**Combat robot with a fixed wedge**

**Who needs it and why**
- An amateur team wants one radio-controlled robot for a season of indoor fights.
- It drives its wedge under an opponent and pushes. It has no powered weapon.

**Look**
- A black drum lying on its side, open toward the wedge, with rough cuts and its insides on view.
- A tread pattern on the wedge.

**Targets**
- Number: one a year.
- Size: 600 mm wide, 600 mm high and 750 mm long at most.
- Mass: 35 kg at most, ready to fight.
- Speed: at least 0.5 m/s, running free.
- Push: 160 N at the wedge.
- Wedge load: 135 N, half the weight of an opponent.
- Reach: under a body 5 mm off the floor, over floor seams 2 mm high.
- Supply: 12 V, with motors rated 160 W in all.
- Duty: ten bouts of five minutes on one charge, and charging in place.

**Abuse it must drive away from**
- A 50 mm fall, taken as 1,800 N on each side's drive wheels, on one side or both.
- A side ram of 2,700 N along the drive axle.
- Running into the arena wall at full speed, forward or backward.
- Being lifted by the nose: it must come down on its wheels.

**Safety and surroundings**
- One pull by hand, from outside, stops the drives. A light shows when they are live.
- Dry, dusty halls.
- It works with the team's 2.4 GHz radio, whose receiver runs on 5 V.

**Cost and maker**
- Bought parts: €600 at most, paid by the team.
- A prototype workshop in metal, wood and plastics sponsors its time and tooling. It does not alter bought parts, and stocks only plain plate.

---

**What the push asks of the tyres**

I start from 160 N of push and 0.5 m/s. A 203 mm lawnmower wheel has a radius of 101.5 mm, so each side needs 160 x 0.1015 / 2 = 8.1 N m. A 12 V wiper gearmotor with a 60:1 worm turns at 55 rpm, gives 6 N m rated and would stall at 22 N m. On that wheel it runs at 0.58 m/s. A 150 mm wheel would bring it down to 0.43 m/s, and a 250 mm wheel would ask for 10 N m. I set the controller to 8.5 A a side, which gives 8.4 N m, or 165 N together. That is above the continuous rating, so it is for short pushes; 6 N m gives 118 N.

The alternative is a plain motor with belts or chains. From 3,300 rpm that takes three stages of about 4:1 on each side, with their shafts and bearings. The wiper motor has the whole reduction in one cheap casting, and two of 80 W make the 160 W.

Two driven pairs at the tail steer by their difference in speed, and two swivel casters carry the nose. Driving the front as well would double the motors. Skids would drag under more than a third of the weight.

The battery is the heaviest thing aboard, so I use it as ballast. Fifty minutes at 17 A takes 14 Ah. A small lead-acid block gives well under its rating at that rate, so I choose 33 Ah, about 10 kg. Its middle lies 201.5 mm behind the casters' floor contact, on a wheelbase of 308 mm, which puts 65% of its weight on the tyres. For the whole robot, at 31 kg, I estimate 62%.

**Keeping the fall off the motor's shaft**

A wheel pair's middle stands 86.5 mm outside the motor's nose. If the 12 mm shaft carried the wheels, 1,800 N would bend it with 156 N m, or about 920 MPa. So the shaft carries torque alone. A C45 hub runs in a double-row 3206 bearing, 30 x 62 x 23.8 mm, in a turned 6061 housing. At the end of the journal, 58 mm from the load, the hub is 30 mm outside and 18.5 mm inside, and sees 105 N m or 46 MPa.

A hexagon dog sits on the motor's taper with 0.3 mm of play in the hub, so it passes torque and no bending. A stub axle pressed into the hub centres both wheels. Four M6 bolts in aluminium sleeves run between the open spokes, so the wheels need no drilling and the bolts clamp metal. A plywood disc closes the inboard side.

**A tub under a drum**

The chassis is a folded tub of 1.5 mm S235, 270 mm wide, with a welded nose 340 mm wide in front and a 2 mm bulkhead between. A tube frame would need separate panels and mounts. The tub's walls are already the motor faces, with 3 mm plates added where the housings bolt on. Laser and brake need no tooling for one robot. The motor cans point forward, pass 2.5 mm over the rear cross member, and leave 31.5 mm each side of the controller.

The wedge rises at 30 degrees. At 20 degrees it would need a reach of 249 mm to meet the nose, and the robot would be over 760 mm long. At 45 degrees, 135 N of opponent would cost 135 N of push before friction, against 78 N at 30. The wedge is 3 mm of 6061 with 1.5 mm lozenges milled on, since the workshop has only plain plate. At its lowest setting it overhangs its steel brace by 76 mm, so 135 N at the lip gives 135 x 0.076 x cos 30° = 8.9 N m. If only the brace's width of 100 mm carries that, it is 59 MPa. A ground bevel thins the lip, but makes the first 12 to 20 mm steeper. Slots set the lip from 0 to 4 mm over the floor.

The drum is HDPE, 4 mm thick. Rolled steel of 1.5 mm would put metal round the receiver and add about 4 kg. A bought drum would have to be cut, which the workshop does not do. So it is rotomoulded closed, black skin first and then white, and its head and opening are milled out. One mould for one drum is only sensible because the tooling is sponsored.

Inside, a cradle of plywood and pine holds the battery. It is quick to rout and saw, and does not conduct beside the terminals. If a 50 mm fall stops in about 4 mm, the battery sees 12 g, or 1,180 N. Sleepers inside the drum and chocks outside take that to two steel angles across the tub. The drum clears the bulkhead by 3 mm, so it rests on the chocks alone.

The tail decides whether the robot rolls over. I estimate the centre of mass 116 mm ahead of the axle and 200 mm up, so it must turn 50 degrees to pass over the axle. The tub runs 110 mm behind the axle and touches the floor at 42 degrees.

**Leads and the pull link**

The main pair is 6 mm², with a 30 A fuse in its plus lead, and goes from the battery to a plug near the drum's mouth. From there the loom drops through two grommets of 20 mm bore, which its plugs can pass, and runs along the tub's floor. A removable link on the tail plate cuts the drives, and a lamp beside it shows that they are live. The plate is sunk 60 mm into the tub, so a blow meets the tub or the drum first. The charging socket has its own 5 A fuse and sits behind the left-hand strips.

**Putting it together**

The chassis is welded first, then takes casters, wedge, motors and housings. Hub, stub axle, cap and bearing are put together on the bench and slide in as one. The wheels follow, then controller, loom and deck. The cradle is built on the bench with its battery, slid into the drum and screwed through the shell. Then the drum is lowered until the dowels in its two chocks find their holes in the steel angles, and bolted from below.

With four bolts out, two plugs pulled and the loom's socket unclipped, the drum lifts off and the controller is in reach, ahead of the deck. A motor takes longer: its screws lie behind the wheel bearing, so wheels and hub come off too.

**Against the brief**

- Size: met, 542 x 521 x 675 mm with the wedge at its lowest, against 600 x 600 x 750 mm.
- Mass: estimated at 31 kg; to be tested on a scale.
- Speed: met, 0.58 m/s free against 0.5 m/s. It is a slow robot.
- Push: the motors give 165 N against 160 N, a margin to be measured. With nothing on the wedge the tyres need a grip of about 0.75, to be tested. With 135 N on the wedge they lose about 75 N of load and would need 1.15, so the full push under a lifted opponent is missed. An opponent still at the lip takes 135 x 247.5 / 308 = 108 N off the tyres, and the 11 kg of ballast that would give this back would make 42 kg, over the limit. At a grip of 0.85 the tyres then hold 0.85 x (0.62 x 304 - 108) = 68 N, and the buyer must say whether that is enough.
- Wedge load: met, 59 MPa in the wedge against a yield of about 240 MPa.
- Reach: met with all wheels on the level, missed with the casters on a seam. The lip's top edge is 3 mm up and its underside clears a seam by 0.5 mm. But 135 N at the lip bends it down by about 0.8 mm, so the slots must set it 1 mm higher, still under 5 mm. When the tyres ride up a 2 mm seam, the lip dips by 2 x 247.5 / 308 = 1.6 mm, so it would catch a second seam 555 mm ahead of the first. When the casters ride up a seam, the lip rises by 2 x 555.5 / 308 = 3.6 mm, too high to pass under a body 5 mm off the floor. A wedge that follows the floor could avoid both, but the brief asks for a fixed one. A question to the buyer: may the reach fail while wheels are crossing a seam?
- Supply: met, 12 V and two 80 W motors.
- Duty and charging: the battery meets it, with 14 Ah of the 20 or so that 33 Ah gives at 17 A, charged in place. Motor heat is to be tested: five minutes of unbroken full push is above their rating and may trip their thermal cut-outs. If so, the motors need a fan to cool them, since larger ones would exceed the brief's 160 W.
- Fall: to be tested. I estimate that a fall on one side brings its motor plate to yield, and that weld ends in the tub may take a local set. Thicker motor plates and longer welds must be worked out before release.
- Side ram and wall: not shown. The tub's wall under 2,700 N and the wedge's bolts have to be calculated, and the drum's bolts too, since its dome meets a wall 5 mm before the tub.
- Lifted nose: to be tested, since it rests on an estimated centre of mass. The motors' full push of 165 N at the nose's top edge makes 33.7 N m against 304 x 0.116 = 35.3 N m of weight, so the casters only just stay down: with the centre of mass 5 mm further aft they would lift. It must first be summed from all pieces, and the battery perhaps moved forward.
- Stop and light: met. The link feeds the controller, and the controller the lamp.
- Radio: the controller supplies the 5 V; reception is to be tested in the arena.
- Dust: to be tested. The wheel bearings are sealed, the casters are not, and must give way to sealed ones if they clog.
- Look: met, by the open black drum, its ragged cuts and the lozenges.
- Cost: not costed. Wiper motors, mower wheels, plate casters and a lead-acid battery keep it down, but the whole list has yet to be priced against €600.

One more point is open: the stub axle is held by its press fit alone, at worst 0.0065 mm tight. It needs a pin through the hub, which the model lacks.

To the buyer: the model that follows should not be released for building until I have your answers about the push and the seams, because a no would mean a different drive or a different wedge. The model has neither of these changes yet: it still has the present drive and the fixed wedge.

design.py (build123d, millimetres) builds the pieces and their assembly, and ends with product, the parts list, where each made piece names the folder of its shop programs. Its other words: bodies: what moves as one, the first standing still; joins: how the copies of a body hold; joints: a tree, each at 0 in the pose drawn; couples: gears, screws, belts and cables; rolls: how it runs on the floor; cables: drawn only; order: each copy with the way it comes from, and how far; show: about six seconds of the product at work; along: threaded on before the wire is fixed; in_place: wound, tied or threaded where it sits; yearly: how many are made in a year; spec: the ratings, loads, sizes and flows of such a product; drives: what moves each axis; unit: two parts of one bought reducer or screw; tolerances: datums, sizes and fits that matter, by piece. Part 1 of 3:

FILE: design.py
"""Homemade combat robot: a cut-open barrel on a welded steel chassis, a tread-plate wedge and two wiper-motor drives.

x runs across the robot, y from the wedge toward the tail, z up from the floor. y = 0 is the nose's lower front edge.
Left is -x and right is +x, as seen from the wedge.
"""

from math import cos, hypot, radians, sin, sqrt, tan

from build123d import *


SIDES = (-1, 1)
CLEAR = {3: 3.4, 4: 4.5, 6: 6.6}  # clearance holes of metric screws
CLINCH_HOLE = {4: 5.4, 6: 8.7}
WASHER_THICK, WAVE_THICK = 1.6, 0.5  # M6
PILOT, PILOT_DEPTH, CLEAT_PILOT_DEPTH, SHANK_HOLE, COUNTERSINK = 2.5, 16, 25, 4.2, 8.0  # for 4 mm wood screws
SMALL_PILOT, SMALL_COUNTERSINK = 2, 6  # for 3 mm wood screws
GROMMET_HOLE, GROMMET_BORE, GROMMET_FLANGE = 25, 20, 32  # the loom's plugs pass through

# Chassis
SHEET, SHEET_RADIUS = 1.5, 1.5
PLATE, PLATE_RADIUS = 3, 4
NOSE_WIDTH, NOSE_HEIGHT, NOSE_DEPTH, NOSE_Z = 340, 111, 125, 93
NOSE_LEAN, NOSE_SLOPE = 8, 12
WINDOW_X, WINDOW_FROM = (62, 146), 14  # caster windows in the nose's floor
NOSE_NOTCH = [(139, 42), (139, 105), (132, 112)]  # the top's cut-out for the barrel
TUB_WIDTH, TUB_HEIGHT, TUB_LENGTH, TUB_FLANGE, TUB_Z = 270, 108, 383, 35, 64  # its tail meets the floor before the robot can fall over backward
BULKHEAD_THICK = 2  # every push and blow on the nose passes through it
TUB_Y = NOSE_DEPTH + BULKHEAD_THICK
TUB_END = TUB_Y + TUB_LENGTH
TUB_TOP = TUB_Z + TUB_HEIGHT
TAIL_HEIGHT, TAIL_SUNK = 100, 60  # sunk, so that it braces the motor plates and the tub guards the link
TAIL_Y, TAIL_Z = TUB_END - TAIL_SUNK, TUB_Z + TUB_HEIGHT / 2
TAIL_NOTCH_R = 175  # about the barrel's axis, clear of its dome
LOOM_Z = 86  # the grommet in the bulkhead
ANGLE_LEG, ANGLE_WALL, CROSS_Z, SLOT_PLAY = 25, 4, 104, 0.2  # the cross members lie in slots in both walls, and bear barrel and battery at 12 g
SUPPORT_Y, BARREL_BOLT_X, ACCESS_HOLE = (147, 272), 42, 16
MOTOR_PLATE = (104, 66)  # length, and height over the axle
PAD_X, PAD_Y = 64, 18  # inner and front edge of a caster pad
DECK_THICK, DECK_Y, DECK_NOTCH_Y, DECK_NOTCH_R = 2, 395, 372, 102
DECK_SCREWS = [(s * 115, y) for s in SIDES for y in (440, 495)]
LINK_X, LAMP_X = 30, -45  # on the tail plate
LINK_WINDOW, LINK_SCREW_PITCH, PANEL_HOLE = (17, 10), 25, 8.2  # XT60 panel socket, M8 x 1 lamp

# Wedge
WEDGE_WIDTH, WEDGE_LENGTH, WEDGE_THICK, WEDGE_ANGLE = 160, 177, 3, 30
WEDGE_REACH, WEDGE_GAP = 155.5, 2.5  # the lip clears a floor seam of 2
BEVEL_ANGLE, BEVEL_LAND = 11, 0.6
TREAD_PITCH, TREAD_ROWS, TREAD_FIRST = 42, 8, (-16, 9)  # first lozenge: x, and distance from the top edge
LOZENGE_LENGTH, LOZENGE_WIDTH, LOZENGE_HEIGHT, LOZENGE_TIP, LOZENGE_CHAMFER = 34, 7.5, 1.5, 1.4, 1  # the rows overlap, so that no groove runs across the plate
WEDGE_BOLTS = [(-39, WEDGE_LENGTH - 23), (0, WEDGE_LENGTH - 26), (39, WEDGE_LENGTH - 23)]
WEDGE_SEAT = 12
BRACE_WIDTH, BRACE_FRONT, BRACE_REAR = 100, 110, 30
RIB_X, RIB_FRONT, RIB_REAR, RIB_END = 19.5, 100, 122, 8  # the ribs run on under the nose to the bulkhead
WEDGE_LOWERED, WEDGE_RAISED = 5, 3  # along the slots: the lip is set from 0 to 4 over the floor

# Drives
WHEEL_D, WHEEL_WIDTH, WHEEL_BORE, RIM_D = 203, 44, 12.7, 164
WHEEL_HUB_D, WHEEL_HUB_LENGTH, SPOKES, SPOKE_THICK = 28, 32, 8, 5
KNOBS, KNOB_HEIGHT, KNOB_ROWS, KNOB_PITCH, TYRE_SHOULDER = 32, 3, 4, 9.6, 10
AXLE_Y, AXLE_Z, WHEELS_X = 400, WHEEL_D / 2, 227  # WHEELS_X is where the two wheels of a pair meet
MOTOR_X = TUB_WIDTH / 2 - SHEET  # the gearmotor's mounting face
MOTOR_CIRCLE, MOTOR_NOSE, MOTOR_NOSE_LENGTH, MOTOR_BOLT_ANGLES = 50.8, 24, 7, (90, 210, 330)  # wiper-motor mount
WORM_RATIO, WORM_OFFSET, WORM_PLANE, CAN_START, CAN_D = 60, 35, 37, 62, 60
MOTOR_SOCKET_AT, MOTOR_SOCKET_OUT = 54, 36  # along the worm, and inboard of it
SHAFT_D, TAPER, TAPER_AT, TAPER_LENGTH, SHAFT_THREAD, KEY_WIDTH, KEY_TOP = 12, 0.1, 8.5, 15, 14, 3, 7
DOG_FLATS, DOG_LENGTH, DOG_PLAY = 18, 16, 0.3  # it floats in the hub, so that the motor's shaft carries torque alone
BEARING_BORE, BEARING_D, BEARING_WIDTH = 30, 62, 23.8  # 3206: two rows in O arrangement, which take the wheels' moment and thrust
JOURNAL_D, SEAT_D = BEARING_BORE + 0.01, BEARING_D + 0.02  # k6, pressed; H7, a sliding fit
CLIP_THICK, CLIP_GROOVE, CLIP_GROOVE_D, CLIP_LAND = 1.5, 1.6, 28.6, 2.1  # DIN 471 30 x 1.5
HOUSING_D, HOUSING_FLOOR, HOUSING_SPIGOT, SPIGOT_LENGTH, SEAT_AT = 86, 2.5, 30, 2.5, 7
HOUSING_RELIEF, COUNTERBORE, CAP_THICK, CAP_CIRCLE, CAP_BOLT_ANGLES = 56, 11, 2, 75, (40, 140, 220, 320)
SHOULDER_D, FLANGE_D, FLANGE_THICK, HUB_SPIGOT = 37, 60, 6, 24
HUB_SOCKET, HUB_SOCKET_DEPTH, HUB_HEX_DEPTH, HUB_HOLE = 18.5, 32, 20, 10
WHEEL_CIRCLE, WHEEL_BOLT_ANGLES = 45, (45, 135, 225, 315)
STUB_SEAT, STUB_SEAT_DEPTH, STUB_TIGHT, STUB_LENGTH = 12.6, 19, 0.03, 88  # it ends below the tyre's face
DISC_D, DISC_THICK, DISC_SCREW_ANGLE = 194, 18, 145
DISC_POCKET, DISC_WEB = 92, 5  # the disc reaches over the bearing housing
SLEEVE_D, SLEEVE_WALL, SLEEVE_HOLE = 12, 2.5, 12.3  # they lie between the spokes; the wheel bolts clamp them, not wood or plastic
EDGE = 0.5  # lead-in chamfers
HOUSING_X, HOUSING_THICK = TUB_WIDTH / 2 + PLATE, SEAT_AT + BEARING_WIDTH
BEARING_X, CAP_X, DOG_X = HOUSING_X + SEAT_AT, HOUSING_X + HOUSING_THICK, MOTOR_X + TAPER_AT
DISC_X = WHEELS_X - WHEEL_WIDTH  # its outer face
FLANGE_X, WASHER_X = DISC_X - DISC_WEB, WHEELS_X + WHEEL_HUB_LENGTH
HUB_X = BEARING_X - CLIP_GROOVE - CLIP_LAND
JOURNAL_LENGTH, FLANGE_AT, HUB_LENGTH = CAP_X - HUB_X, FLANGE_X - FLANGE_THICK - HUB_X, WHEELS_X - WHEEL_HUB_LENGTH - HUB_X
STUB_D, SLEEVE_LENGTH = STUB_SEAT + STUB_TIGHT, WASHER_X - FLANGE_X

# Casters
CASTER_X, CASTER_Y, CASTER_HEIGHT, CASTER_TRAIL = 104, 72, 91, 20
CASTER_WHEEL_D, CASTER_WHEEL_WIDTH = 65, 23
CASTER_PLATE, CASTER_HOLES = (54, 76, 2.5), (40, 62)

# Barrel
BARREL_R, BARREL_WALL, BARREL_Y, BARREL_Z = 181, 4, 45, 334
BARREL_IN = BARREL_R - BARREL_WALL
BARREL_GAP = 3  # to the bulkhead: the barrel rests on its chocks alone
HOOPS, HOOP_RISE, HOOP_FLANK, HOOP_BLEND = [(0, 65), (124, 153), (290, 344)], 6, 12, 10  # from the mouth
DOME_AT, KNUCKLE_R, CROWN_R = 350, 105, 300
OPENING_FROM, OPENING_TO, OPENING_TURN = 235, 425, -4.5  # from the mouth; turned about the barrel's axis
OPENING_HALF, OPENING_EAR, OPENING_CORNER = 58, 69, 3.5  # its ragged edge runs in straight cuts
BARREL_GROMMET_AT = 37  # in its bottom, from the mouth
HATCH_THICK, HATCH_WIDTH, HATCH_LENGTH = 4, 110, 182
HATCH_PAD = [(52, 8), (34, 137), (37, 155), (1, 150), (-19, 165), (-48, 158), (-26, 57), (-40, 8)]
HATCH_PAD_THICK, HATCH_PAD_HOLE = 2, 14  # the washers bear on the plywood
HATCH_SCREWS = (38, 81, 124)  # along the hatch from its front edge
TIE_WIDTH, TIE_THICK, TIE_TAB, TIE_SCREW, TIE_REAR_ANGLE = 30, 2, 34, 20, 55  # hatch strap

# Cradle
PLY, BOARD_Z, BOARD_Y = 12, 214, 62  # BOARD_Z is the floor board's top
BOARD_OUTLINE = [(104, 0), (104, 135), (97, 148), (97, 323), (80, 339)]
TIMBER, BATTEN, LATH = 38, 19, 13
SLEEPER_LENGTH, CHOCK_LENGTH, CHOCK_SCREW_X, CHOCK_SCREW_LENGTH = 190, 124, 20, 70
DOWEL_D, DOWEL_LENGTH, DOWEL_DEPTH, DOWEL_HOLE = 6, 24, 16, 5.8  # ISO 2338, driven into a chock
TEE_FLANGE, TEE_FLANGE_THICK, TEE_BARREL = 19, 1.5, 7.5  # M6 tee nut
BATTERY_WIDTH, BATTERY_LENGTH, BATTERY_HEIGHT, BATTERY_Y = 150, 145, 186, 221  # a 33 Ah block of 4 litres
LID_HEIGHT, LID_OVER, LID_GRIP, LID_LEDGE, LID_STEP = 21, 4, 42, 5, 1.5
BATTERY_PLAY, BACK_PLAY, PIPE_GAP = 1.5, 0.3, 3  # the strap holds the battery; in a ram it meets its stop before the pipe
STOP_LENGTH, STOP_SCREW_PITCH = 130, 45
TERMINAL_X, TERMINAL_Y, TERMINAL_Z, TERMINAL_THICK, TERMINAL_POST = -46, 47, 16, 7, 12
STRIP_LEAN, STRIP_LENGTH = 25, 143
STRIP_R = sqrt(BARREL_IN**2 - (STRIP_LENGTH / 2) ** 2)  # from the barrel's axis to the outer strip
PACKER_LENGTH, PACKER_HOLE = 62, 14  # the hole from the packer's middle
LATH_FOOT, PACKER_SCREW, STACK_SCREW = -65.5, -24, 45  # along the outer strip from its middle
SPACER_D, SPACER_LENGTH = 10, 15
BRACE_STRIP_LENGTH, BRACE_STRIP_X = 160, 76
CHEEK_LENGTH, CHEEK_HEIGHT, TENON_LENGTH, ROUTER_R = 66, 140, 36, 3.5
BACK_WIDTH, BACK_HEIGHT, BACK_SCREW_X = 120, 154, 28
CLEAT_LENGTH, CLEAT_SCREW_X = 208, 58
STRAP_Y, STRAP_WIDTH, STRAP_THICK, STRAP_SLOT = 312, 25, 1.5, (8, 35)
PIPE_D, PIPE_WALL, PIPE_Z = 18, 1.5, 324
PIPE_Y = BATTERY_Y - PIPE_GAP - PIPE_D / 2
STOP_Y = BATTERY_Y - BATTERY_PLAY - TIMBER / 2
PLUG_HEAD, PLUG_LENGTH = 1.5, 20
PIPE_REACH = round(sqrt(BARREL_IN**2 - (BARREL_Z - PIPE_Z + PIPE_D / 2) ** 2), 1)
BATTERY_SIDE = BATTERY_WIDTH / 2 + BATTERY_PLAY
BACK_Y = BATTERY_Y + BATTERY_LENGTH + BACK_PLAY
CLEAT_Y = BACK_Y + PLY

# Electrics
FUSE_AT, FUSE_SIZE = (38, 272), (44, 40, 12)  # on the battery's lid, within reach from the mouth
RECEIVER_AT, RECEIVER_SIZE, FOAM = (-8, 166), (40, 24, 10), 3
LOOM_HOLE, LOOM_HOLE_Y = 44, 100  # in the floor board, over the barrel's grommet
MAIN_PLUG_AT = (56, 124)  # on the floor board by the mouth
CHARGE_PLUG_AT = 5  # up the back of the left outer strip
HOLDER_BASE, HOLDER_ARM, HOLDER_LIP = 2.5, 1.2, 0.6
CONTROLLER_Y, CONTROLLER_SIZE, CONTROLLER_BASE = 345, (70, 90, 26), 6
CONTROLLER_SCREWS = [(s * 30, t * 30) for s in SIDES for t in SIDES]
TERMINAL_WAYS, TERMINAL_PITCH, WIRE_Z = 6, 10, 16  # the controller's screw terminals
MAIN_RUN_X, TIE_MOUNTS_Y = 62, (245, 345)

BASE = (Align.CENTER, Align.CENTER, Align.MIN)
HANG = (Align.CENTER, Align.CENTER, Align.MAX)
UP, DOWN, AFT, FORE = (0, 0, 1), (0, 0, -1), (0, 1, 0), (0, -1, 0)


def polar(r, degrees):
    return Vector(r * cos(radians(degrees)), r * sin(radians(degrees)))


def facing(position, way):
    """A place whose z points that way."""
    return Plane(position, z_dir=way).location


def both_sides(half):
    """The closed outline of which the points are the +x half."""
    return [*half, *[(-x, y) for x, y in reversed(half)]]


def rounded(corners):
    """A polygon through (x, y) or (x, y, corner radius)."""
    with BuildSketch(mode=Mode.PRIVATE) as sketch:
        Polygon(*[tuple(c[:2]) for c in corners], align=None)
        for x, y, radius in (c for c in corners if len(c) > 2 and c[2]):
            fillet(sketch.vertices().sort_by_distance((x, y, 0))[0], radius)
    return sketch.sketch


def beside(path, distance):
    """The corners of the path that runs parallel to this one on its left."""
    points = [Vector(p) for p in path]
    lefts = [(b - a).normalized().rotate(Axis.Z, 90) for a, b in zip(points, points[1:])]
    mitres = [(a + b) / (1 + a.dot(b)) for a, b in zip([lefts[0], *lefts], [*lefts, lefts[-1]])]
    return [tuple(p + m * distance)[:2] for p, m in zip(points, mitres)]


def turns(path):
    """Degrees by which a path turns left at each of its corners."""
    points = [Vector(p) for p in path]
    return [(b - a).get_signed_angle(c - b, Vector(UP)) for a, b, c in zip(points, points[1:], points[2:])]


def bent(path, thick, radius):
    """The section of a bent sheet that lies left of the path, with this inside radius."""
    near = [0, *[radius + thick * (t > 0) for t in turns(path)], 0]
    far = [0, *[radius + thick * (t < 0) for t in turns(path)], 0]
    return rounded([(*p, r) for p, r in zip(path, near)] + [(*p, r) for p, r in zip(beside(path, thick), far)][::-1])


def turned(profile):
    """The section (r, z) of a piece that is revolved about z."""
    return Plane.XZ * rounded(profile)


# ---------------------------------------------------------------- chassis

NOSE_FLOOR = (NOSE_DEPTH - SHEET * sin(radians(NOSE_SLOPE))) / cos(radians(NOSE_SLOPE))
NOSE_PATH = [(NOSE_DEPTH, NOSE_HEIGHT), (NOSE_HEIGHT * tan(radians(NOSE_LEAN)), NOSE_HEIGHT), (0, 0), tuple(polar(NOSE_FLOOR, -NOSE_SLOPE))[:2]]
TUB_PATH = both_sides([(TUB_WIDTH / 2, 0), (TUB_WIDTH / 2, TUB_HEIGHT), (TUB_WIDTH / 2 - TUB_FLANGE, TUB_HEIGHT)])
TUB_PATH = TUB_PATH[3:] + TUB_PATH[:3]
TAIL_PATH = [(-MOTOR_X, TAIL_SUNK), (-MOTOR_X, 0), (MOTOR_X, 0), (MOTOR_X, TAIL_SUNK)]
MOTOR_BOLTS = [polar(MOTOR_CIRCLE / 2, a) for a in MOTOR_BOLT_ANGLES]
CAP_BOLTS = [polar(CAP_CIRCLE / 2, a) for a in CAP_BOLT_ANGLES]
WHEEL_BOLTS = [polar(WHEEL_CIRCLE / 2, a) for a in WHEEL_BOLT_ANGLES]
CASTER_BOLTS = [(s * CASTER_HOLES[0] / 2, t * CASTER_HOLES[1] / 2) for s in SIDES for t in SIDES]
BARREL_BOLTS = [(s * BARREL_BOLT_X, y) for y in SUPPORT_Y for s in SIDES]
CHOCK_SCREWS = [(s * CHOCK_SCREW_X, y) for y in SUPPORT_Y for s in SIDES]
BRACE_PATH = [tuple(polar(BRACE_REAR, -NOSE_SLOPE))[:2], (0, 0), tuple(polar(-BRACE_FRONT, WEDGE_ANGLE))[:2]]
# The brace's ridge lies where the wedge's underside meets the nose's floor.
RIDGE_Y = (NOSE_Z - WEDGE_GAP - WEDGE_REACH * tan(radians(WEDGE_ANGLE))) / (tan(radians(WEDGE_ANGLE)) + tan(radians(NOSE_SLOPE)))
RIDGE_Z = NOSE_Z - RIDGE_Y * tan(radians(NOSE_SLOPE))
RIDGE_ALONG = hypot(RIDGE_Y + WEDGE_REACH, RIDGE_Z - WEDGE_GAP)


def nose_notch():
    """The cut-out in the nose's top that the barrel lies in."""
    half = [*NOSE_NOTCH, (NOSE_NOTCH[-1][0], NOSE_DEPTH + 10)]
    return rounded([(x, y, 4) for x, y in both_sides(half)])


def caster_windows():
    """The two notches in the nose's floor, measured down its slope."""
    with BuildSketch(mode=Mode.PRIVATE) as sketch:
        with Locations([(s * sum(WINDOW_X) / 2, WINDOW_FROM + NOSE_FLOOR / 2) for s in SIDES]):
            RectangleRounded(WINDOW_X[1] - WINDOW_X[0], NOSE_FLOOR, 6)
    return sketch.sketch


def drive_holes(centre_d, cap_bolt_d):
    with BuildSketch(mode=Mode.PRIVATE) as sketch:
        Circle(centre_d / 2)
        with Locations(MOTOR_BOLTS):
            Circle(CLEAR[6] / 2)
        with Locations(CAP_BOLTS):
            Circle(cap_bolt_d / 2)
    return sketch.sketch


def tub_wall_holes():
    """For a drive, and the slots in which the cross members rest; x runs aft from the tub's front, y up from its floor."""
    with BuildSketch(mode=Mode.PRIVATE) as sketch:
        with Locations((AXLE_Y - TUB_Y, AXLE_Z - TUB_Z)):
            add(drive_holes(HOUSING_SPIGOT + 1, CLINCH_HOLE[6]))
        with Locations([(y + ANGLE_LEG / 2 + SLOT_PLAY - TUB_Y, CROSS_Z + SLOT_PLAY - TUB_Z) for y in SUPPORT_Y]):
            Rectangle(ANGLE_LEG + 2 * SLOT_PLAY, ANGLE_WALL + SLOT_PLAY, align=Align.MAX)
            Rectangle(ANGLE_WALL + 2 * SLOT_PLAY, ANGLE_LEG + 2 * SLOT_PLAY, align=Align.MAX)
    return sketch.sketch


def tub_floor_holes():
    """Access to the barrel bolts and holes for the controller's screws."""
    with BuildSketch(mode=Mode.PRIVATE) as sketch:
        with Locations([(x, y - TUB_Y) for x, y in BARREL_BOLTS]):
            Circle(ACCESS_HOLE / 2)
        with Locations([(x, CONTROLLER_Y + y - TUB_Y) for x, y in CONTROLLER_SCREWS]):
            Circle(CLEAR[4] / 2)
    return sketch.sketch


def make_nose_shell():
    with BuildPart() as shell:
        extrude(Plane.YZ * bent(NOSE_PATH, SHEET, SHEET_RADIUS), NOSE_WIDTH / 2, both=True)
        extrude(Plane.XY.offset(NOSE_HEIGHT) * nose_notch(), 2 * SHEET, both=True, mode=Mode.SUBTRACT)
        extrude(Plane.XY.rotated((-NOSE_SLOPE, 0, 0)) * caster_windows(), 2 * SHEET, both=True, mode=Mode.SUBTRACT)
    return shell.part


def make_nose_cap():
    top, brow, chin, heel = beside(NOSE_PATH, SHEET)
    with BuildPart() as cap:
        extrude(rounded([top, (*brow, SHEET_RADIUS), (*chin, SHEET_RADIUS), heel]), SHEET, dir=UP)
    return cap.part


def make_bulkhead():
    heel, top = NOSE_Z + NOSE_PATH[-1][1] - TUB_Z, NOSE_Z + NOSE_HEIGHT - TUB_Z
    with BuildPart() as bulkhead:
        with BuildSketch():
            Polygon(*both_sides([(TUB_WIDTH / 2, 0), (WINDOW_X[1], heel), (NOSE_WIDTH / 2, heel), (NOSE_WIDTH / 2, top)]), align=None)
            with Locations((0, BARREL_Z - TUB_Z)):
                Circle(BARREL_R + BARREL_GAP, mode=Mode.SUBTRACT)
            with Locations((0, LOOM_Z - TUB_Z)):
                Circle(GROMMET_HOLE / 2, mode=Mode.SUBTRACT)
        extrude(amount=BULKHEAD_THICK)
    return bulkhead.part


def make_tub():
    with BuildPart() as tub:
        extrude(Plane.XZ * bent(TUB_PATH, SHEET, SHEET_RADIUS), TUB_LENGTH, dir=AFT)
        extrude(tub_floor_holes(), 2 * SHEET, both=True, mode=Mode.SUBTRACT)
        extrude(Plane.YZ * tub_wall_holes(), TUB_WIDTH, both=True, mode=Mode.SUBTRACT)
        with Locations([(x, y - TUB_Y, TUB_HEIGHT) for x, y in DECK_SCREWS]):
            Hole(CLINCH_HOLE[4] / 2, 2 * SHEET)
    return tub.part


def tail_holes():
    """For lamp and link socket, and the notch under the barrel."""
    with BuildSketch(mode=Mode.PRIVATE) as sketch:
        with Locations((0, TAIL_Z - BARREL_Z)):
            Circle(TAIL_NOTCH_R)
        with Locations((LAMP_X, 0)):
            Circle(PANEL_HOLE / 2)
        with Locations((LINK_X, 0)):
            RectangleRounded(*LINK_WINDOW, 1)
            with GridLocations(LINK_SCREW_PITCH, 0, 2, 1):
                Circle(CLEAR[3] / 2)
    return sketch.sketch


def make_tail_plate():
    """Welded between the tub's walls, its flanges flush with their ends. Its y runs down and its z aft."""
    with BuildPart() as plate:
        extrude(Plane.XZ * bent(TAIL_PATH, SHEET, SHEET_RADIUS), TAIL_HEIGHT / 2, both=True)
        extrude(tail_holes(), 2 * SHEET, both=True, mode=Mode.SUBTRACT)
    return plate.part


def make_motor_plate():
    with BuildPart() as plate:
        with BuildSketch():
            with Locations((0, TUB_Z - AXLE_Z)):
                RectangleRounded(MOTOR_PLATE[0], MOTOR_PLATE[1] + AXLE_Z - TUB_Z, 6, align=(Align.CENTER, Align.MIN))
            add(drive_holes(HOUSING_SPIGOT + 0.2, CLEAR[6]), mode=Mode.SUBTRACT)
        extrude(amount=PLATE)
    return plate.part


def make_cross_member():
    with BuildPart() as member:
        with BuildSketch(Plane.YZ):
            Rectangle(ANGLE_LEG, ANGLE_WALL, align=Align.MIN)
            Rectangle(ANGLE_WALL, ANGLE_LEG, align=Align.MIN)
        extrude(amount=TUB_WIDTH / 2, both=True)
        with Locations([(k * BARREL_BOLT_X, ANGLE_LEG / 2, ANGLE_WALL) for k in (-1, 0, 1)]):  # two barrel bolts, and the chock's dowel
            Hole(CLEAR[6] / 2)
    return member.part


def make_caster_pad():
    with BuildPart() as pad:
        with BuildSketch():
            with Locations((PAD_X - CASTER_X, PAD_Y - CASTER_Y)):
                Rectangle(NOSE_WIDTH / 2 - SHEET - PAD_X, NOSE_DEPTH - PAD_Y, align=Align.MIN)
            with Locations(CASTER_BOLTS):
                Circle(CLINCH_HOLE[6] / 2, mode=Mode.SUBTRACT)
        extrude(amount=PLATE)
    return pad.part


def wedge_slots():
    """In the brace's front leg; y is measured up the slope from the ridge."""
    with BuildSketch(mode=Mode.PRIVATE) as sketch:
        with Locations([(x, along - RIDGE_ALONG + (WEDGE_RAISED - WEDGE_LOWERED) / 2) for x, along in WEDGE_BOLTS]):
            SlotCenterToCenter(WEDGE_RAISED + WEDGE_LOWERED, CLEAR[6], rotation=90)
    return sketch.sketch


def make_wedge_brace():
    with BuildPart() as brace:
        extrude(Plane.YZ * bent(BRACE_PATH, PLATE, PLATE_RADIUS), BRACE_WIDTH / 2, both=True)
        extrude(Plane.XY.rotated((WEDGE_ANGLE, 0, 0)) * wedge_slots(), 2 * PLATE, both=True, mode=Mode.SUBTRACT)
    return brace.part


def make_wedge_rib():
    """Lies under the brace, and behind it steps up to the nose's floor."""
    step, rear = polar(BRACE_REAR + 1, -NOSE_SLOPE), polar(RIB_REAR, -NOSE_SLOPE)
    under_step, ridge, front = (Vector(p) for p in beside([step, (0, 0), polar(-RIB_FRONT, WEDGE_ANGLE)], PLATE))
    drop = Vector(0, RIB_END)
    with BuildPart() as rib:
        corners = [tuple(p)[:2] for p in (front, front - drop, rear - drop, rear, step, under_step)]
        extrude(rounded([(ridge.X, ridge.Y, PLATE_RADIUS), *corners]), PLATE, dir=UP)
    return rib.part


def make_deck():
    with BuildPart() as deck:
        with BuildSketch():
            RectangleRounded(TUB_WIDTH - 2 * PLATE, TUB_END - DECK_Y, 5, align=(Align.CENTER, Align.MIN))
            with Locations((0, DECK_NOTCH_Y - DECK_Y)):
                Circle(DECK_NOTCH_R, mode=Mode.SUBTRACT)
            with Locations([(x, y - DECK_Y) for x, y in DECK_SCREWS]):
                Circle(CLEAR[4] / 2, mode=Mode.SUBTRACT)
        extrude(amount=DECK_THICK)
    return deck.part


def tread_rows(beyond=0):
    """For each row of lozenges: their slant, and their centres. The pattern may run on beyond the plate by so many rows."""
    rows = []
    for row in range(-beyond, TREAD_ROWS + beyond):
        first = TREAD_FIRST[0] + TREAD_PITCH / 2 * (row % 2)
        across = [first + k * TREAD_PITCH for k in range(-3, 4)]
        along = WEDGE_LENGTH - TREAD_FIRST[1] - row * TREAD_PITCH / 2
        rows.append((45 if row % 2 else -45, [(x, along) for x in across if abs(x) < WEDGE_WIDTH / 2 + 6 + beyond * TREAD_PITCH / 4]))
    return rows


def lozenge():
    """One raised bar of the tread: two arcs, tangent to round tips."""
    tip = LOZENGE_LENGTH / 2 - LOZENGE_TIP
    rise = LOZENGE_WIDTH / 2 - LOZENGE_TIP
    drop = (tip**2 - rise**2) / (2 * rise)
    touch = Vector(tip, 0) + Vector(tip, drop).normalized() * LOZENGE_TIP
    with BuildSketch(mode=Mode.PRIVATE) as sketch:
        with BuildLine():
            for s in SIDES:
                ThreePointArc((s * touch.X, s * touch.Y), (0, s * LOZENGE_WIDTH / 2), (-s * touch.X, s * touch.Y))
                ThreePointArc((s * touch.X, touch.Y), (s * LOZENGE_LENGTH / 2, 0), (s * touch.X, -touch.Y))
        make_face()
    return sketch.sketch


def make_wedge():
    # Rolled tread plate is no stock here, so the lozenges are milled from plain plate
    with BuildPart(mode=Mode.PRIVATE) as bar:
        extrude(lozenge(), LOZENGE_HEIGHT, dir=UP)
        chamfer(bar.edges().group_by(Axis.Z)[-1], LOZENGE_CHAMFER)
    top = WEDGE_THICK + LOZENGE_HEIGHT
    with BuildPart() as wedge:
        Box(WEDGE_WIDTH, WEDGE_LENGTH, WEDGE_THICK, align=(Align.CENTER, Align.MIN, Align.MIN))
        with Locations([Location((x, y, WEDGE_THICK), (0, 0, slant)) for slant, row in tread_rows() for x, y in row]):
            add(bar.part)
        with BuildSketch(Plane.YZ):
            bevel = (top - BEVEL_LAND) / tan(radians(BEVEL_ANGLE))
            Polygon((0, 0), (WEDGE_LENGTH, 0), (WEDGE_LENGTH, top), (bevel, top), (0, BEVEL_LAND), align=None)
        extrude(amount=WEDGE_WIDTH / 2, both=True, mode=Mode.INTERSECT)
        with Locations([(x, y, top) for x, y in WEDGE_BOLTS]):
            CounterBoreHole(CLEAR[6] / 2, WEDGE_SEAT / 2, LOZENGE_HEIGHT)
    return wedge.part


# ---------------------------------------------------------------- drives

HOUSING_OUTSIDE = [(HOUSING_SPIGOT / 2 - EDGE, -SPIGOT_LENGTH), (HOUSING_SPIGOT / 2, EDGE - SPIGOT_LENGTH), (HOUSING_SPIGOT / 2, 0), (HOUSING_D / 2 - EDGE, 0),
                   (HOUSING_D / 2, EDGE), (HOUSING_D / 2, HOUSING_THICK - EDGE), (HOUSING_D / 2 - EDGE, HOUSING_THICK)]
HOUSING_INSIDE = [(SEAT_D / 2 + EDGE, HOUSING_THICK), (SEAT_D / 2, HOUSING_THICK - EDGE), (SEAT_D / 2, SEAT_AT), (HOUSING_RELIEF / 2, SEAT_AT), (HOUSING_RELIEF / 2, HOUSING_FLOOR),
                  (MOTOR_NOSE / 2, HOUSING_FLOOR), (MOTOR_NOSE / 2, EDGE - SPIGOT_LENGTH), (MOTOR_NOSE / 2 + EDGE, -SPIGOT_LENGTH)]
HUB_JOURNAL = [(JOURNAL_D / 2 - EDGE, 0), (JOURNAL_D / 2, EDGE), (JOURNAL_D / 2, JOURNAL_LENGTH), (SHOULDER_D / 2, JOURNAL_LENGTH), (SHOULDER_D / 2, FLANGE_AT),
               (FLANGE_D / 2 - EDGE, FLANGE_AT), (FLANGE_D / 2, FLANGE_AT + EDGE)]
HUB_NOSE = [(FLANGE_D / 2, FLANGE_AT + FLANGE_THICK - EDGE), (FLANGE_D / 2 - EDGE, FLANGE_AT + FLANGE_THICK), (HUB_SPIGOT / 2, FLANGE_AT + FLANGE_THICK),
            (HUB_SPIGOT / 2, HUB_LENGTH - EDGE), (HUB_SPIGOT / 2 - EDGE, HUB_LENGTH)]
HUB_STUB_SEAT = [(STUB_SEAT / 2 + EDGE, HUB_LENGTH), (STUB_SEAT / 2, HUB_LENGTH - EDGE), (STUB_SEAT / 2, HUB_LENGTH - STUB_SEAT_DEPTH), (HUB_HOLE / 2, HUB_LENGTH - STUB_SEAT_DEPTH)]
HUB_DOG_SEAT = [(HUB_HOLE / 2, HUB_SOCKET_DEPTH), (HUB_SOCKET / 2, HUB_SOCKET_DEPTH), (HUB_SOCKET / 2, 1.5), (HUB_SOCKET / 2 + 1.5, 0)]
DOG_BORE = [(SHAFT_D / 2 + EDGE, 0), ((SHAFT_D - TAPER * EDGE) / 2, EDGE), ((SHAFT_D - TAPER * DOG_LENGTH) / 2, DOG_LENGTH)]
KEYWAY_TOP = KEY_TOP + 0.2
DISC_SCREW = facing(polar(DISC_D / 2, DISC_SCREW_ANGLE) + Vector(0, 0, DISC_THICK / 2), polar(1, DISC_SCREW_ANGLE))


def make_bearing_housing():
    """A cup for the wheel bearing. It is centred on the motor's nose, and the motor is screwed to its floor."""
    with BuildPart() as housing:
        revolve(turned(HOUSING_OUTSIDE + HOUSING_INSIDE), Axis.Z)
        with Locations([(p.X, p.Y, SEAT_AT) for p in MOTOR_BOLTS]):
            CounterBoreHole(CLEAR[6] / 2, COUNTERBORE / 2, SEAT_AT - HOUSING_FLOOR)
        with Locations([(p.X, p.Y, HOUSING_THICK) for p in CAP_BOLTS]):
            Hole(CLEAR[6] / 2)
    return housing.part


def make_bearing_cap():
    """Holds the bearing's outer ring; its four screws also hold the housing to the tub."""
    with BuildPart() as cap:
        with BuildSketch():
            Circle(HOUSING_D / 2)
            Circle(HOUSING_RELIEF / 2, mode=Mode.SUBTRACT)
            with Locations(CAP_BOLTS):
                Circle(CLEAR[6] / 2, mode=Mode.SUBTRACT)
        extrude(amount=CAP_THICK)
    return cap.part


def make_hub():
    """Runs in the wheel bearing, between its shoulder and a circlip; the drive dog lies in its hexagon socket."""
    with BuildPart() as hub:
        revolve(turned(HUB_JOURNAL + HUB_NOSE + HUB_STUB_SEAT + HUB_DOG_SEAT), Axis.Z)
        with BuildSketch(Plane.XY.offset(CLIP_LAND)):
            Circle(FLANGE_D / 2)
            Circle(CLIP_GROOVE_D / 2, mode=Mode.SUBTRACT)
        extrude(amount=CLIP_GROOVE, mode=Mode.SUBTRACT)
        with BuildSketch():
            RegularPolygon((DOG_FLATS + DOG_PLAY) / 2, 6, major_radius=False)
        extrude(amount=HUB_HEX_DEPTH, mode=Mode.SUBTRACT)
        with Locations([(p.X, p.Y, FLANGE_AT + FLANGE_THICK) for p in WHEEL_BOLTS]):
            Hole(3, FLANGE_THICK)
    return hub.part


def make_drive_dog():
    """Keyed to the motor's taper, and drawn onto it by a lock nut."""
    with BuildPart() as dog:
        with BuildSketch():
            RegularPolygon(DOG_FLATS / 2, 6, major_radius=False)
        extrude(amount=DOG_LENGTH)
        revolve(turned([(0, 0), *DOG_BORE, (0, DOG_LENGTH)]), Axis.Z, mode=Mode.SUBTRACT)
        Box(KEYWAY_TOP, KEY_WIDTH, DOG_LENGTH, align=(Align.MIN, Align.CENTER, Align.MIN), mode=Mode.SUBTRACT)
    return dog.part


def make_stub_axle():
    """Pressed into the hub; it centres both wheels."""
    with BuildPart() as stub:
        Cylinder(STUB_D / 2, STUB_LENGTH, align=BASE)
        chamfer(stub.edges().filter_by(GeomType.CIRCLE), EDGE)
    return stub.part


def make_drive_disc():
    """z runs inboard from the face that lies against the wheel."""
    with BuildPart() as disc:
        with BuildSketch():
            Circle(DISC_D / 2)
            Circle(HUB_SPIGOT / 2 + 0.1, mode=Mode.SUBTRACT)
            with Locations(WHEEL_BOLTS):
                Circle(SLEEVE_HOLE / 2, mode=Mode.SUBTRACT)
        extrude(amount=DISC_THICK)
        with Locations((0, 0, DISC_THICK)):
            Hole(DISC_POCKET / 2, DISC_THICK - DISC_WEB)
        with Locations(DISC_SCREW):
            CounterSinkHole(SMALL_PILOT / 2, SMALL_COUNTERSINK / 2, PILOT_DEPTH, counter_sink_angle=90)
    return disc.part


def make_washer_plate():
    """Holds both wheels, and ties the stub axle's end to the four sleeves."""
    with BuildPart() as plate:
        with BuildSketch():
            Circle(FLANGE_D / 2)
            Circle(STUB_SEAT / 2 + 0.15, mode=Mode.SUBTRACT)
            with Locations(WHEEL_BOLTS):
                Circle(CLEAR[6] / 2, mode=Mode.SUBTRACT)
        extrude(amount=PLATE)
    return plate.part


def tube(outside, bore, length):
    with BuildPart() as piece:
        with BuildSketch():
            Circle(outside / 2)
            Circle(bore / 2, mode=Mode.SUBTRACT)
        extrude(amount=length)
    return piece.part


def make_sleeve():
    return tube(SLEEVE_D, SLEEVE_D - 2 * SLEEVE_WALL, SLEEVE_LENGTH)


def make_wheel_centre():
    """Moulded centre of a mower wheel with an offset hub."""
    rim = RIM_D / 2
    with BuildPart() as centre:
        with BuildSketch():
            Circle(WHEEL_HUB_D / 2)
            with PolarLocations(0, SPOKES, 180 / SPOKES):
                Rectangle(rim - 1, SPOKE_THICK, align=(Align.MIN, Align.CENTER))
            Circle(WHEEL_BORE / 2, mode=Mode.SUBTRACT)
        extrude(amount=WHEEL_HUB_LENGTH)
        revolve(turned([(rim - 3, 0), (rim + 5, 0), (rim + 5, 1), (rim, 1), (rim, WHEEL_WIDTH - 1), (rim + 5, WHEEL_WIDTH - 1), (rim + 5, WHEEL_WIDTH), (rim - 3, WHEEL_WIDTH)]), Axis.Z)
    return centre.part


def tyre_section(sunk):
    """With round shoulders, so far under the tread."""
    r, shoulder = WHEEL_D / 2 - sunk, TYRE_SHOULDER - sunk
    return turned([(RIM_D / 2, 1), (r, 1, shoulder), (r, WHEEL_WIDTH - 1, shoulder), (RIM_D / 2, WHEEL_WIDTH - 1)])


def make_tyre():
    rows = [Location((0, 0, WHEEL_WIDTH / 2 + KNOB_PITCH * (row - (KNOB_ROWS - 1) / 2)), (0, 0, 180 / KNOBS * (row % 2))) for row in range(KNOB_ROWS)]
    with BuildPart(mode=Mode.PRIVATE) as knobs:
        with BuildSketch([Plane(row * Plane.YZ.offset(WHEEL_D / 2 - 2 * KNOB_HEIGHT).location) for row in rows]):
            Polygon((7.5, 0), (4, 4.4), (-4, 4.4), (-7.5, 0), (-4, -4.4), (4, -4.4), align=None)
        extrude(amount=2 * KNOB_HEIGHT + 1)
        revolve(tyre_section(0), Axis.Z, mode=Mode.INTERSECT)
    with BuildPart() as tyre:
        revolve(tyre_section(KNOB_HEIGHT), Axis.Z)
        with PolarLocations(0, KNOBS):
            add(knobs.part)
    return tyre.part


# The wiper gearmotor. Its case has z along the output shaft from the mounting face, and the worm along x.
WORM = Plane((0, WORM_OFFSET, -WORM_PLANE), x_dir=(0, 1, 0), z_dir=(1, 0, 0))
MOTOR_SOCKET = Plane((MOTOR_SOCKET_AT, WORM_OFFSET, -WORM_PLANE - MOTOR_SOCKET_OUT), x_dir=(0, 1, 0), z_dir=DOWN)
CASE_R, CASE_BACK, CASE_FRONT = 35, -50, -24
COVER_LUGS = [polar(CASE_R + 2, a) for a in (20, 160, 215, 325)]


def make_left_gear_case():
    with BuildPart() as case:
        revolve(turned([(0, CASE_BACK), (CASE_R, CASE_BACK), (CASE_R, CASE_FRONT, 3), (15, CASE_FRONT), (13, 0), (MOTOR_NOSE / 2 - 0.05, 0),
                        (MOTOR_NOSE / 2 - 0.05, MOTOR_NOSE_LENGTH - EDGE), (MOTOR_NOSE / 2 - EDGE, MOTOR_NOSE_LENGTH), (0, MOTOR_NOSE_LENGTH)]), Axis.Z)
        revolve(WORM * turned([(0, -32), (11, -32, 3), (11, 34), (CAN_D / 2, 47), (CAN_D / 2, CAN_START), (0, CAN_START)]), Axis(WORM.origin, WORM.z_dir))
        with Locations(MOTOR_BOLTS):
            Cylinder(6, 1 - CASE_FRONT, align=HANG)
        with Locations([Location((0, 0, -4), (0, 0, a)) for a in MOTOR_BOLT_ANGLES]):
            Box(MOTOR_CIRCLE / 2, 3, -3 - CASE_FRONT, align=(Align.MIN, Align.CENTER, Align.MAX))
        with Locations([(p.X, p.Y, CASE_BACK) for p in COVER_LUGS]):
            Cylinder(4, 8, align=BASE)
        extrude(MOTOR_SOCKET * keyed(MOTOR_PLUG), MOTOR_PLUG[2], dir=UP)
        extrude(MOTOR_SOCKET * keyed(MOTOR_PLUG, SOCKET_WALL), SOCKET_DEPTH, dir=UP, mode=Mode.SUBTRACT)
        revolve(turned([(0, CASE_BACK), (CASE_R - 3, CASE_BACK), (CASE_R - 3, CASE_FRONT - 3), (8, CASE_FRONT - 3), (8, MOTOR_NOSE_LENGTH), (0, MOTOR_NOSE_LENGTH)]), Axis.Z, mode=Mode.SUBTRACT)
        revolve(WORM * turned([(0, -29), (7, -29), (7, 42), (CAN_D / 2 - 2.5, 50), (CAN_D / 2 - 2.5, CAN_START), (0, CAN_START)]), Axis(WORM.origin, WORM.z_dir), mode=Mode.SUBTRACT)
        with Locations(MOTOR_BOLTS):
            Hole(3, 13)
    return case.part


def make_right_gear_case():
    with BuildPart() as case:
        add(mirror(make_left_gear_case(), Plane.YZ, mode=Mode.PRIVATE))
    return case.part


def make_gear_cover():
    with BuildPart() as cover:
        revolve(turned([(0, 0), (CASE_R, 0), (CASE_R, -2), (22, -2), (19, -6, 2), (0, -6)]), Axis.Z)
        with Locations(COVER_LUGS):
            Cylinder(4, 2, align=HANG)
            Cylinder(2.5, 4, align=HANG)
    return cover.part


def make_output_gear():
    """Worm wheel on its shaft: taper, key seat and M8 end."""
    small, end = (SHAFT_D - TAPER * TAPER_LENGTH) / 2, TAPER_AT + TAPER_LENGTH
    wheel = WORM_OFFSET - 6.2
    with BuildPart() as gear:
        revolve(turned([(0, -49.8), (SHAFT_D / 2, -49.8), (SHAFT_D / 2, -43), (wheel, -43), (wheel, -31), (11, -31), (11, -29.1), (SHAFT_D / 2, -29.1), (SHAFT_D / 2, TAPER_AT),
                        (small, end), (4, end), (4, end + SHAFT_THREAD - 0.7), (3.3, end + SHAFT_THREAD), (0, end + SHAFT_THREAD)]), Axis.Z)
        with Locations((KEY_TOP, 0, TAPER_AT + TAPER_LENGTH / 2)):
            Box(KEY_WIDTH, KEY_WIDTH, 10, align=(Align.MAX, Align.CENTER, Align.CENTER), mode=Mode.SUBTRACT)
    return gear.part


def make_shaft_key():
    with BuildPart() as key:
        Box(KEY_WIDTH, KEY_WIDTH, 10, align=(Align.MAX, Align.CENTER, Align.CENTER))
    return key.part


def make_output_bush():
    with BuildPart() as bush:
        revolve(turned([(SHAFT_D / 2 + 0.025, -29), (11, -29), (11, CASE_FRONT - 3), (8, CASE_FRONT - 3), (8, MOTOR_NOSE_LENGTH), (SHAFT_D / 2 + 0.025, MOTOR_NOSE_LENGTH)]), Axis.Z)
    return bush.part


def make_motor_can():
    """Drawn steel can; z runs along the armature from the worm's middle, as for all that it holds."""
    r = CAN_D / 2
    with BuildPart() as can:
        revolve(turned([(r, CAN_START), (r, 156, 7), (9, 156), (9, 167, 3), (0, 167), (0, 165), (7, 165), (7, 154), (r - 2, 154, 5), (r - 2, CAN_START)]), Axis.Z)
    return can.part


def make_magnet():
    r = CAN_D / 2 - 2
    with BuildPart() as magnet:
        revolve(turned([(r - 6, 84), (r, 84), (r, 142), (r - 6, 142)]), Axis.Z, 130)
    return magnet.part


def make_brush_plate():
    with BuildPart() as plate:
        revolve(turned([(13, 52), (CAN_D / 2 - 2.5, 52), (CAN_D / 2 - 2.5, 54), (13, 54)]), Axis.Z)
        with Locations([(s * 18.1, 0, 54) for s in SIDES]):  # two carbon brushes in their holders
            Box(14, 7, 8, align=BASE)
        with Locations((0, 19, 54)):  # the thermal cut-out, in series with one brush
            Box(14, 7, 4, align=BASE)
    return plate.part


def make_armature():
    """Shaft with worm, commutator, windings and slotted core."""
    with BuildPart() as armature:
        revolve(turned([(0, -28.8), (4, -28.8), (4, -16), (6, -16), (6, 16), (4, 16), (4, 53), (11, 53), (11, 68), (5, 68), (5, 76), (18, 76, 6), (18, 90), (21.5, 90),
                        (21.5, 136), (18, 136), (18, 149, 6), (4, 149), (4, 164.8), (0, 164.8)]), Axis.Z)
        with BuildSketch(Plane.XY.offset(90)):
            with PolarLocations(21, 12):
                Rectangle(4, 2.5)
        extrude(amount=46, mode=Mode.SUBTRACT)
    return armature.part


def make_armature_bush():
    return tube(14, 8.05, 9)


# ---------------------------------------------------------------- casters

CASTER_AXLE = CASTER_WHEEL_D / 2 - CASTER_HEIGHT


def make_caster_plate():
    """Top plate with the upper ball race, the kingpin and the lower race."""
    thick = CASTER_PLATE[2]
    with BuildPart() as plate:
        with BuildSketch():
            RectangleRounded(*CASTER_PLATE[:2], 6)
            with Locations(CASTER_BOLTS):
                Circle(CLEAR[6] / 2, mode=Mode.SUBTRACT)
        extrude(amount=-thick)
        revolve(turned([(0, -thick), (22, -thick), (22, -7.5, 2.5), (5, -7.5), (5, -15.1), (13, -15.1), (13, -17.5, 1.5), (6, -17.5), (6, -20, 2), (0, -20)]), Axis.Z)
    return plate.part


def make_caster_fork():
    leg = CASTER_WHEEL_WIDTH / 2 + 3
    horn = both_sides([(leg, CASTER_AXLE - 9), (leg, -50), (26, -36), (22, -21), (15, -13)])
    with BuildPart() as fork:
        extrude(Plane.XZ * bent(horn, 2, 5), 40, both=True)
        with BuildSketch(Plane.YZ):
            Polygon((-19, -12), (-19, -24), (-6, -40), (CASTER_TRAIL - 6, CASTER_AXLE - 4), (CASTER_TRAIL + 5, CASTER_AXLE), (CASTER_TRAIL + 4, -35), (19, -12), align=None)
            with Locations((CASTER_TRAIL, CASTER_AXLE)):
                Circle(7.5)
        extrude(amount=30, both=True, mode=Mode.INTERSECT)
        revolve(turned([(0, -7.55), (20, -7.55), (20, -11), (14, -13.5), (0, -13.5)]), Axis.Z)
        Hole(5.05)
        with Locations(Location((0, CASTER_TRAIL, CASTER_AXLE), (0, 90, 0))):  # the axle bolt and its nut
            Cylinder(3, 2 * leg + 10)
        with BuildSketch([Plane((s * leg, CASTER_TRAIL, CASTER_AXLE), x_dir=UP, z_dir=(s, 0, 0)) for s in SIDES]):
            RegularPolygon(5.2, 6)
        extrude(amount=3.5)
    return fork.part


def make_caster_wheel():
    r, half = CASTER_WHEEL_D / 2, CASTER_WHEEL_WIDTH / 2
    side = [(3.05, half + 0.8), (8, half + 0.8), (10, half - 4), (r - 11, half - 4), (r - 9, half), (r, half, 3)]
    with BuildPart() as wheel:
        revolve(turned(side + [(p[0], -p[1], *p[2:]) for p in reversed(side)]), Axis.Z)
    return wheel.part


# ---------------------------------------------------------------- barrel and hatch

KNUCKLE_AT = BARREL_R - KNUCKLE_R
CROWN_AT = DOME_AT - sqrt((CROWN_R - KNUCKLE_R) ** 2 - KNUCKLE_AT**2)
BARREL_LENGTH = CROWN_AT + CROWN_R
HATCH_TURN = Rot(0, OPENING_TURN, 0)
# The hatch strap's underside, as (distance from the mouth, height over the axis).
TIE_TOUCH = Vector(DOME_AT, KNUCKLE_AT) + polar(KNUCKLE_R, 90 - TIE_REAR_ANGLE)
TIE_FRONT, TIE_REAR = Vector(OPENING_FROM + 3, BARREL_R), TIE_TOUCH - polar(TIE_SCREW, -TIE_REAR_ANGLE)
TIE_PATH = [tuple(p)[:2] for p in (TIE_FRONT - Vector(TIE_TAB, 0), TIE_FRONT, TIE_REAR, TIE_REAR + polar(TIE_TAB, -TIE_REAR_ANGLE))]
HATCH_SLOPE = turns(TIE_PATH)[0]
HATCH = Location((0, *TIE_PATH[1]), (HATCH_SLOPE, 0, 0))
TIE_TABS = [Location((0, TIE_FRONT.X - TIE_SCREW, BARREL_R)), Location((0, TIE_TOUCH.X, TIE_TOUCH.Y), (-TIE_REAR_ANGLE, 0, 0))]
TIE_HOLES = [*TIE_TABS, *[HATCH * Pos(0, y) for y in HATCH_SCREWS]]


def on_shell(degrees, along):
    """A place on the barrel's outside, so many degrees from its bottom toward +x; z points outward."""
    r = BARREL_R + HOOP_RISE * any(a < along < b for a, b in HOOPS)
    out = Vector(sin(radians(degrees)), 0, -cos(radians(degrees)))
    return facing(out * r + Vector(0, along, 0), out)


STRIP_ALONG = BATTERY_Y + TIMBER / 2 - BARREL_Y
SHELL_SCREWS = [on_shell(s * (90 - STRIP_LEAN), STRIP_ALONG) for s in SIDES]
SHELL_GROMMET = on_shell(0, BARREL_GROMMET_AT)
PIPE_SCREWS = [facing((s * BARREL_R, PIPE_Y - BARREL_Y, PIPE_Z - BARREL_Z), (s, 0, 0)) for s in SIDES]


def barrel_section(inset=0):
    """Half of the barrel's solid section, as (radius, distance from the mouth), so much inside its skin."""
    path = [(BARREL_R, -HOOP_FLANK)]
    for start, end in HOOPS:
        path += [(BARREL_R, start), (BARREL_R + HOOP_RISE, start + HOOP_FLANK), (BARREL_R + HOOP_RISE, end - HOOP_FLANK), (BARREL_R, end)]
    path.append((BARREL_R, DOME_AT))
    radii = [HOOP_BLEND - inset if t > 0 else HOOP_BLEND - BARREL_WALL + inset for t in turns(path)]
    wall = beside(path, inset)
    crown = Vector(0, CROWN_AT) + Vector(KNUCKLE_AT, DOME_AT - CROWN_AT).normalized() * (CROWN_R - inset)
    with BuildSketch(mode=Mode.PRIVATE) as sketch:
        add(rounded([(0, -HOOP_FLANK), wall[0], *[(*p, r) for p, r in zip(wall[1:], radii)], wall[-1], (0, DOME_AT)]))
        with BuildLine():
            Polyline((0, BARREL_LENGTH - inset), (0, DOME_AT), wall[-1])
            RadiusArc(wall[-1], crown, inset - KNUCKLE_R)
            RadiusArc(crown, (0, BARREL_LENGTH - inset), inset - CROWN_R)
        make_face()
    return sketch.sketch


def opening():
    front, rear, half = OPENING_FROM, OPENING_TO, OPENING_HALF
    with BuildSketch(mode=Mode.PRIVATE) as sketch:
        Polygon(*both_sides([(half + 2, front), (half - 1, front + 45), (half + 1, front + 100), (half - 1, rear)]), align=None)
        with Locations((0, front + OPENING_CORNER)):
            SlotOverall(2 * OPENING_EAR, 2 * OPENING_CORNER)
        with Locations((0, rear - OPENING_CORNER)):
            SlotOverall(2 * half + 8, 2 * OPENING_CORNER)
    return sketch.sketch

def make_barrel():
    """A polyethylene drum with one end cut off; y runs along it from the mouth."""
    with BuildPart() as barrel:
        revolve(barrel_section(), Axis.Y)
        revolve(barrel_section(BARREL_WALL), Axis.Y, mode=Mode.SUBTRACT)
        split(bisect_by=Plane.XZ, keep=Keep.BOTTOM)
        extrude(HATCH_TURN * opening(), 2 * BARREL_R, dir=Plane(HATCH_TURN).z_dir, mode=Mode.SUBTRACT)
        with Locations([(x, y - BARREL_Y, -BARREL_R) for x, y in BARREL_BOLTS]):
            Hole(CLEAR[6] / 2, 20)
        with Locations([(x, y - BARREL_Y, -BARREL_R) for x, y in CHOCK_SCREWS]):
            Hole(CLEAR[4] / 2, 20)
        with Locations(SHELL_GROMMET):
            Hole(GROMMET_HOLE / 2, 10)
        with Locations(SHELL_SCREWS + [HATCH_TURN * tab for tab in TIE_TABS]):
            Hole(CLEAR[4] / 2, 10)
        with Locations(PIPE_SCREWS):
            Hole(CLEAR[6] / 2, 10)
    return barrel.part


def make_hatch_strap():
    with BuildPart() as strap:
        extrude(Plane.YZ * bent(TIE_PATH, TIE_THICK, TIE_THICK), TIE_WIDTH / 2, both=True)
        with Locations(TIE_HOLES):
            Hole(CLEAR[4] / 2, 2 * TIE_THICK)
    return strap.part


def make_hatch_panel():
    with BuildPart() as panel:
        with BuildSketch():
            with Locations((0, 2)):
                RectangleRounded(HATCH_WIDTH, HATCH_LENGTH, 4, align=(Align.CENTER, Align.MIN))
            with Locations([(0, y) for y in HATCH_SCREWS]):
                Circle(CLEAR[4] / 2, mode=Mode.SUBTRACT)
        extrude(amount=HATCH_THICK)
    return panel.part


def make_hatch_pad():
    """Rubber sheet under the hatch: it keeps a caved-in hatch off the battery's terminals."""
    with BuildPart() as pad:
        with BuildSketch():
            Polygon(*HATCH_PAD, align=None)
            with Locations([(0, y) for y in HATCH_SCREWS]):
                Circle(HATCH_PAD_HOLE / 2, mode=Mode.SUBTRACT)
        extrude(amount=HATCH_PAD_THICK)
    return pad.part


# ---------------------------------------------------------------- wooden cradle

LEAN = radians(STRIP_LEAN)
SLEEPER_DROP = BARREL_Z - BOARD_Z + PLY  # from the barrel's axis to the floor board's underside
CHEEK_X = BATTERY_SIDE + PLY / 2
CHEEK_Y = BATTERY_Y + CHEEK_LENGTH / 2
CLEAT_SCREWS = [(s * CLEAT_SCREW_X, CLEAT_Y + BATTEN / 2) for s in SIDES]
STOP_SCREWS = [(k * STOP_SCREW_PITCH, STOP_Y) for k in (-1, 0, 1)]
STRAP_SLOTS = [(s * (BATTERY_WIDTH + STRAP_SLOT[0]) / 2, STRAP_Y) for s in SIDES]
MORTISE = (PLY + 0.2, TENON_LENGTH + 2 * ROUTER_R)
SLEEPER_PILOT_AT = CROSS_Z + CHOCK_SCREW_LENGTH + 1 - BOARD_Z + PLY  # where a chock screw's pilot hole ends
BRACE_FOOT_X = BRACE_STRIP_X + BATTEN / 2 / cos(LEAN)
BRACE_SCREW = TIMBER / 2 / cos(LEAN)
BRACE_END = BRACE_STRIP_LENGTH + BATTEN / 2 * tan(LEAN)
BRACE_SCREW_X = BRACE_FOOT_X + TIMBER / 2 * tan(LEAN)


def make_floor_board():
    with BuildPart() as board:
        with BuildSketch():
            Polygon(*both_sides(BOARD_OUTLINE), align=None)
            with Locations([(x, y - BOARD_Y) for x, y in STRAP_SLOTS]):
                SlotOverall(*STRAP_SLOT[::-1], rotation=90, mode=Mode.SUBTRACT)
            with Locations((CHEEK_X, CHEEK_Y - BOARD_Y)):
                RectangleRounded(*MORTISE, ROUTER_R, mode=Mode.SUBTRACT)
            with Locations((0, LOOM_HOLE_Y - BOARD_Y)):
                Circle(LOOM_HOLE / 2, mode=Mode.SUBTRACT)
        extrude(amount=PLY)
        with Locations([(x, y - BOARD_Y, PLY) for x, y in BARREL_BOLTS[:2]]):
            Hole(CLEAR[6] / 2)
        with Locations([(x, y - BOARD_Y, PLY) for x, y in BARREL_BOLTS[2:]]):
            CounterBoreHole(TEE_BARREL / 2, TEE_FLANGE / 2 + 0.5, TEE_FLANGE_THICK)
        with Locations([facing((x, y - BOARD_Y, 0), DOWN) for x, y in CLEAT_SCREWS]):
            CounterSinkHole(SHANK_HOLE / 2, COUNTERSINK / 2, counter_sink_angle=90)
        with Locations([(x, y - BOARD_Y, PLY) for x, y in [*STOP_SCREWS, (0, STRAP_Y)]]):
            Hole(PILOT / 2)
        with Locations((MAIN_PLUG_AT[0], MAIN_PLUG_AT[1] - BOARD_Y, PLY)):
            Hole(SMALL_PILOT / 2)
    return board.part


def make_battery_stop():
    """Takes the battery's momentum when the wedge strikes."""
    with BuildPart() as stop:
        Box(STOP_LENGTH, TIMBER, LATH, align=BASE)
        with Locations([(x, 0, LATH) for x, _ in STOP_SCREWS]):
            CounterSinkHole(SHANK_HOLE / 2, COUNTERSINK / 2, counter_sink_angle=90)
    return stop.part


def make_sleeper():
    """Lies in the barrel's bottom and carries the floor board; y = 0 is its top."""
    with BuildPart() as sleeper:
        with BuildSketch():
            Rectangle(SLEEPER_LENGTH, BARREL_IN, align=(Align.CENTER, Align.MAX))
            with Locations((0, SLEEPER_DROP)):
                Circle(BARREL_IN, mode=Mode.INTERSECT)
        extrude(amount=TIMBER)
        with Locations([facing((s * BARREL_BOLT_X, 0, TIMBER / 2), AFT) for s in SIDES]):
            Hole(CLEAR[6] / 2)
        with Locations([facing((s * CHOCK_SCREW_X, SLEEPER_PILOT_AT, TIMBER / 2), FORE) for s in SIDES]):
            Cylinder(PILOT / 2, TIMBER, align=BASE, mode=Mode.SUBTRACT)
    return sleeper.part


def make_chock():
    """Screwed through the barrel to a sleeper; its dowel finds a cross member. y = 0 is its foot."""
    with BuildPart() as chock:
        with BuildSketch():
            Rectangle(CHOCK_LENGTH, BARREL_Z - CROSS_Z, align=(Align.CENTER, Align.MIN))
            with Locations((0, BARREL_Z - CROSS_Z)):
                Circle(BARREL_R, mode=Mode.SUBTRACT)
        extrude(amount=TIMBER)
        with Locations([facing((s * BARREL_BOLT_X, 0, TIMBER / 2), FORE) for s in SIDES]):
            CounterSinkHole(CLEAR[6] / 2, COUNTERSINK / 2, counter_sink_angle=90)
        with Locations([facing((s * CHOCK_SCREW_X, 0, TIMBER / 2), FORE) for s in SIDES]):
            CounterSinkHole(SHANK_HOLE / 2, COUNTERSINK / 2, counter_sink_angle=90)
        with Locations(facing((0, 0, TIMBER / 2), FORE)):
            Hole(DOWEL_HOLE / 2, DOWEL_DEPTH)
    return chock.part


def make_outer_strip():
    """x runs up the strip from its middle, z toward the battery."""
    with BuildPart() as strip:
        Box(STRIP_LENGTH, TIMBER, BATTEN, align=BASE)
        with Locations([(x, 0, BATTEN) for x in (PACKER_SCREW, STACK_SCREW)], facing((0, 0, 0), DOWN)):
            Hole(PILOT / 2, PILOT_DEPTH)
    return strip.part


def make_middle_strip():
    with BuildPart() as strip:
        with Locations((LATH_FOOT, 0)):
            Box(STRIP_LENGTH / 2 - LATH_FOOT, TIMBER, LATH, align=(Align.MIN, Align.CENTER, Align.MIN))
        with Locations((PACKER_SCREW, 0, LATH)):
            Hole(SHANK_HOLE / 2)
        with Locations((STACK_SCREW, 0, LATH)):
            CounterSinkHole(SHANK_HOLE / 2, COUNTERSINK / 2, counter_sink_angle=90)
    return strip.part


def make_packer():
    """The short inner strip. On the left it guides the battery; on the right, turned end for end, it backs the cheek."""
    with BuildPart() as packer:
        Box(PACKER_LENGTH, TIMBER, LATH, align=BASE)
        with Locations((PACKER_HOLE, 0, LATH)):
            CounterSinkHole(SHANK_HOLE / 2, COUNTERSINK / 2, counter_sink_angle=90)
    return packer.part
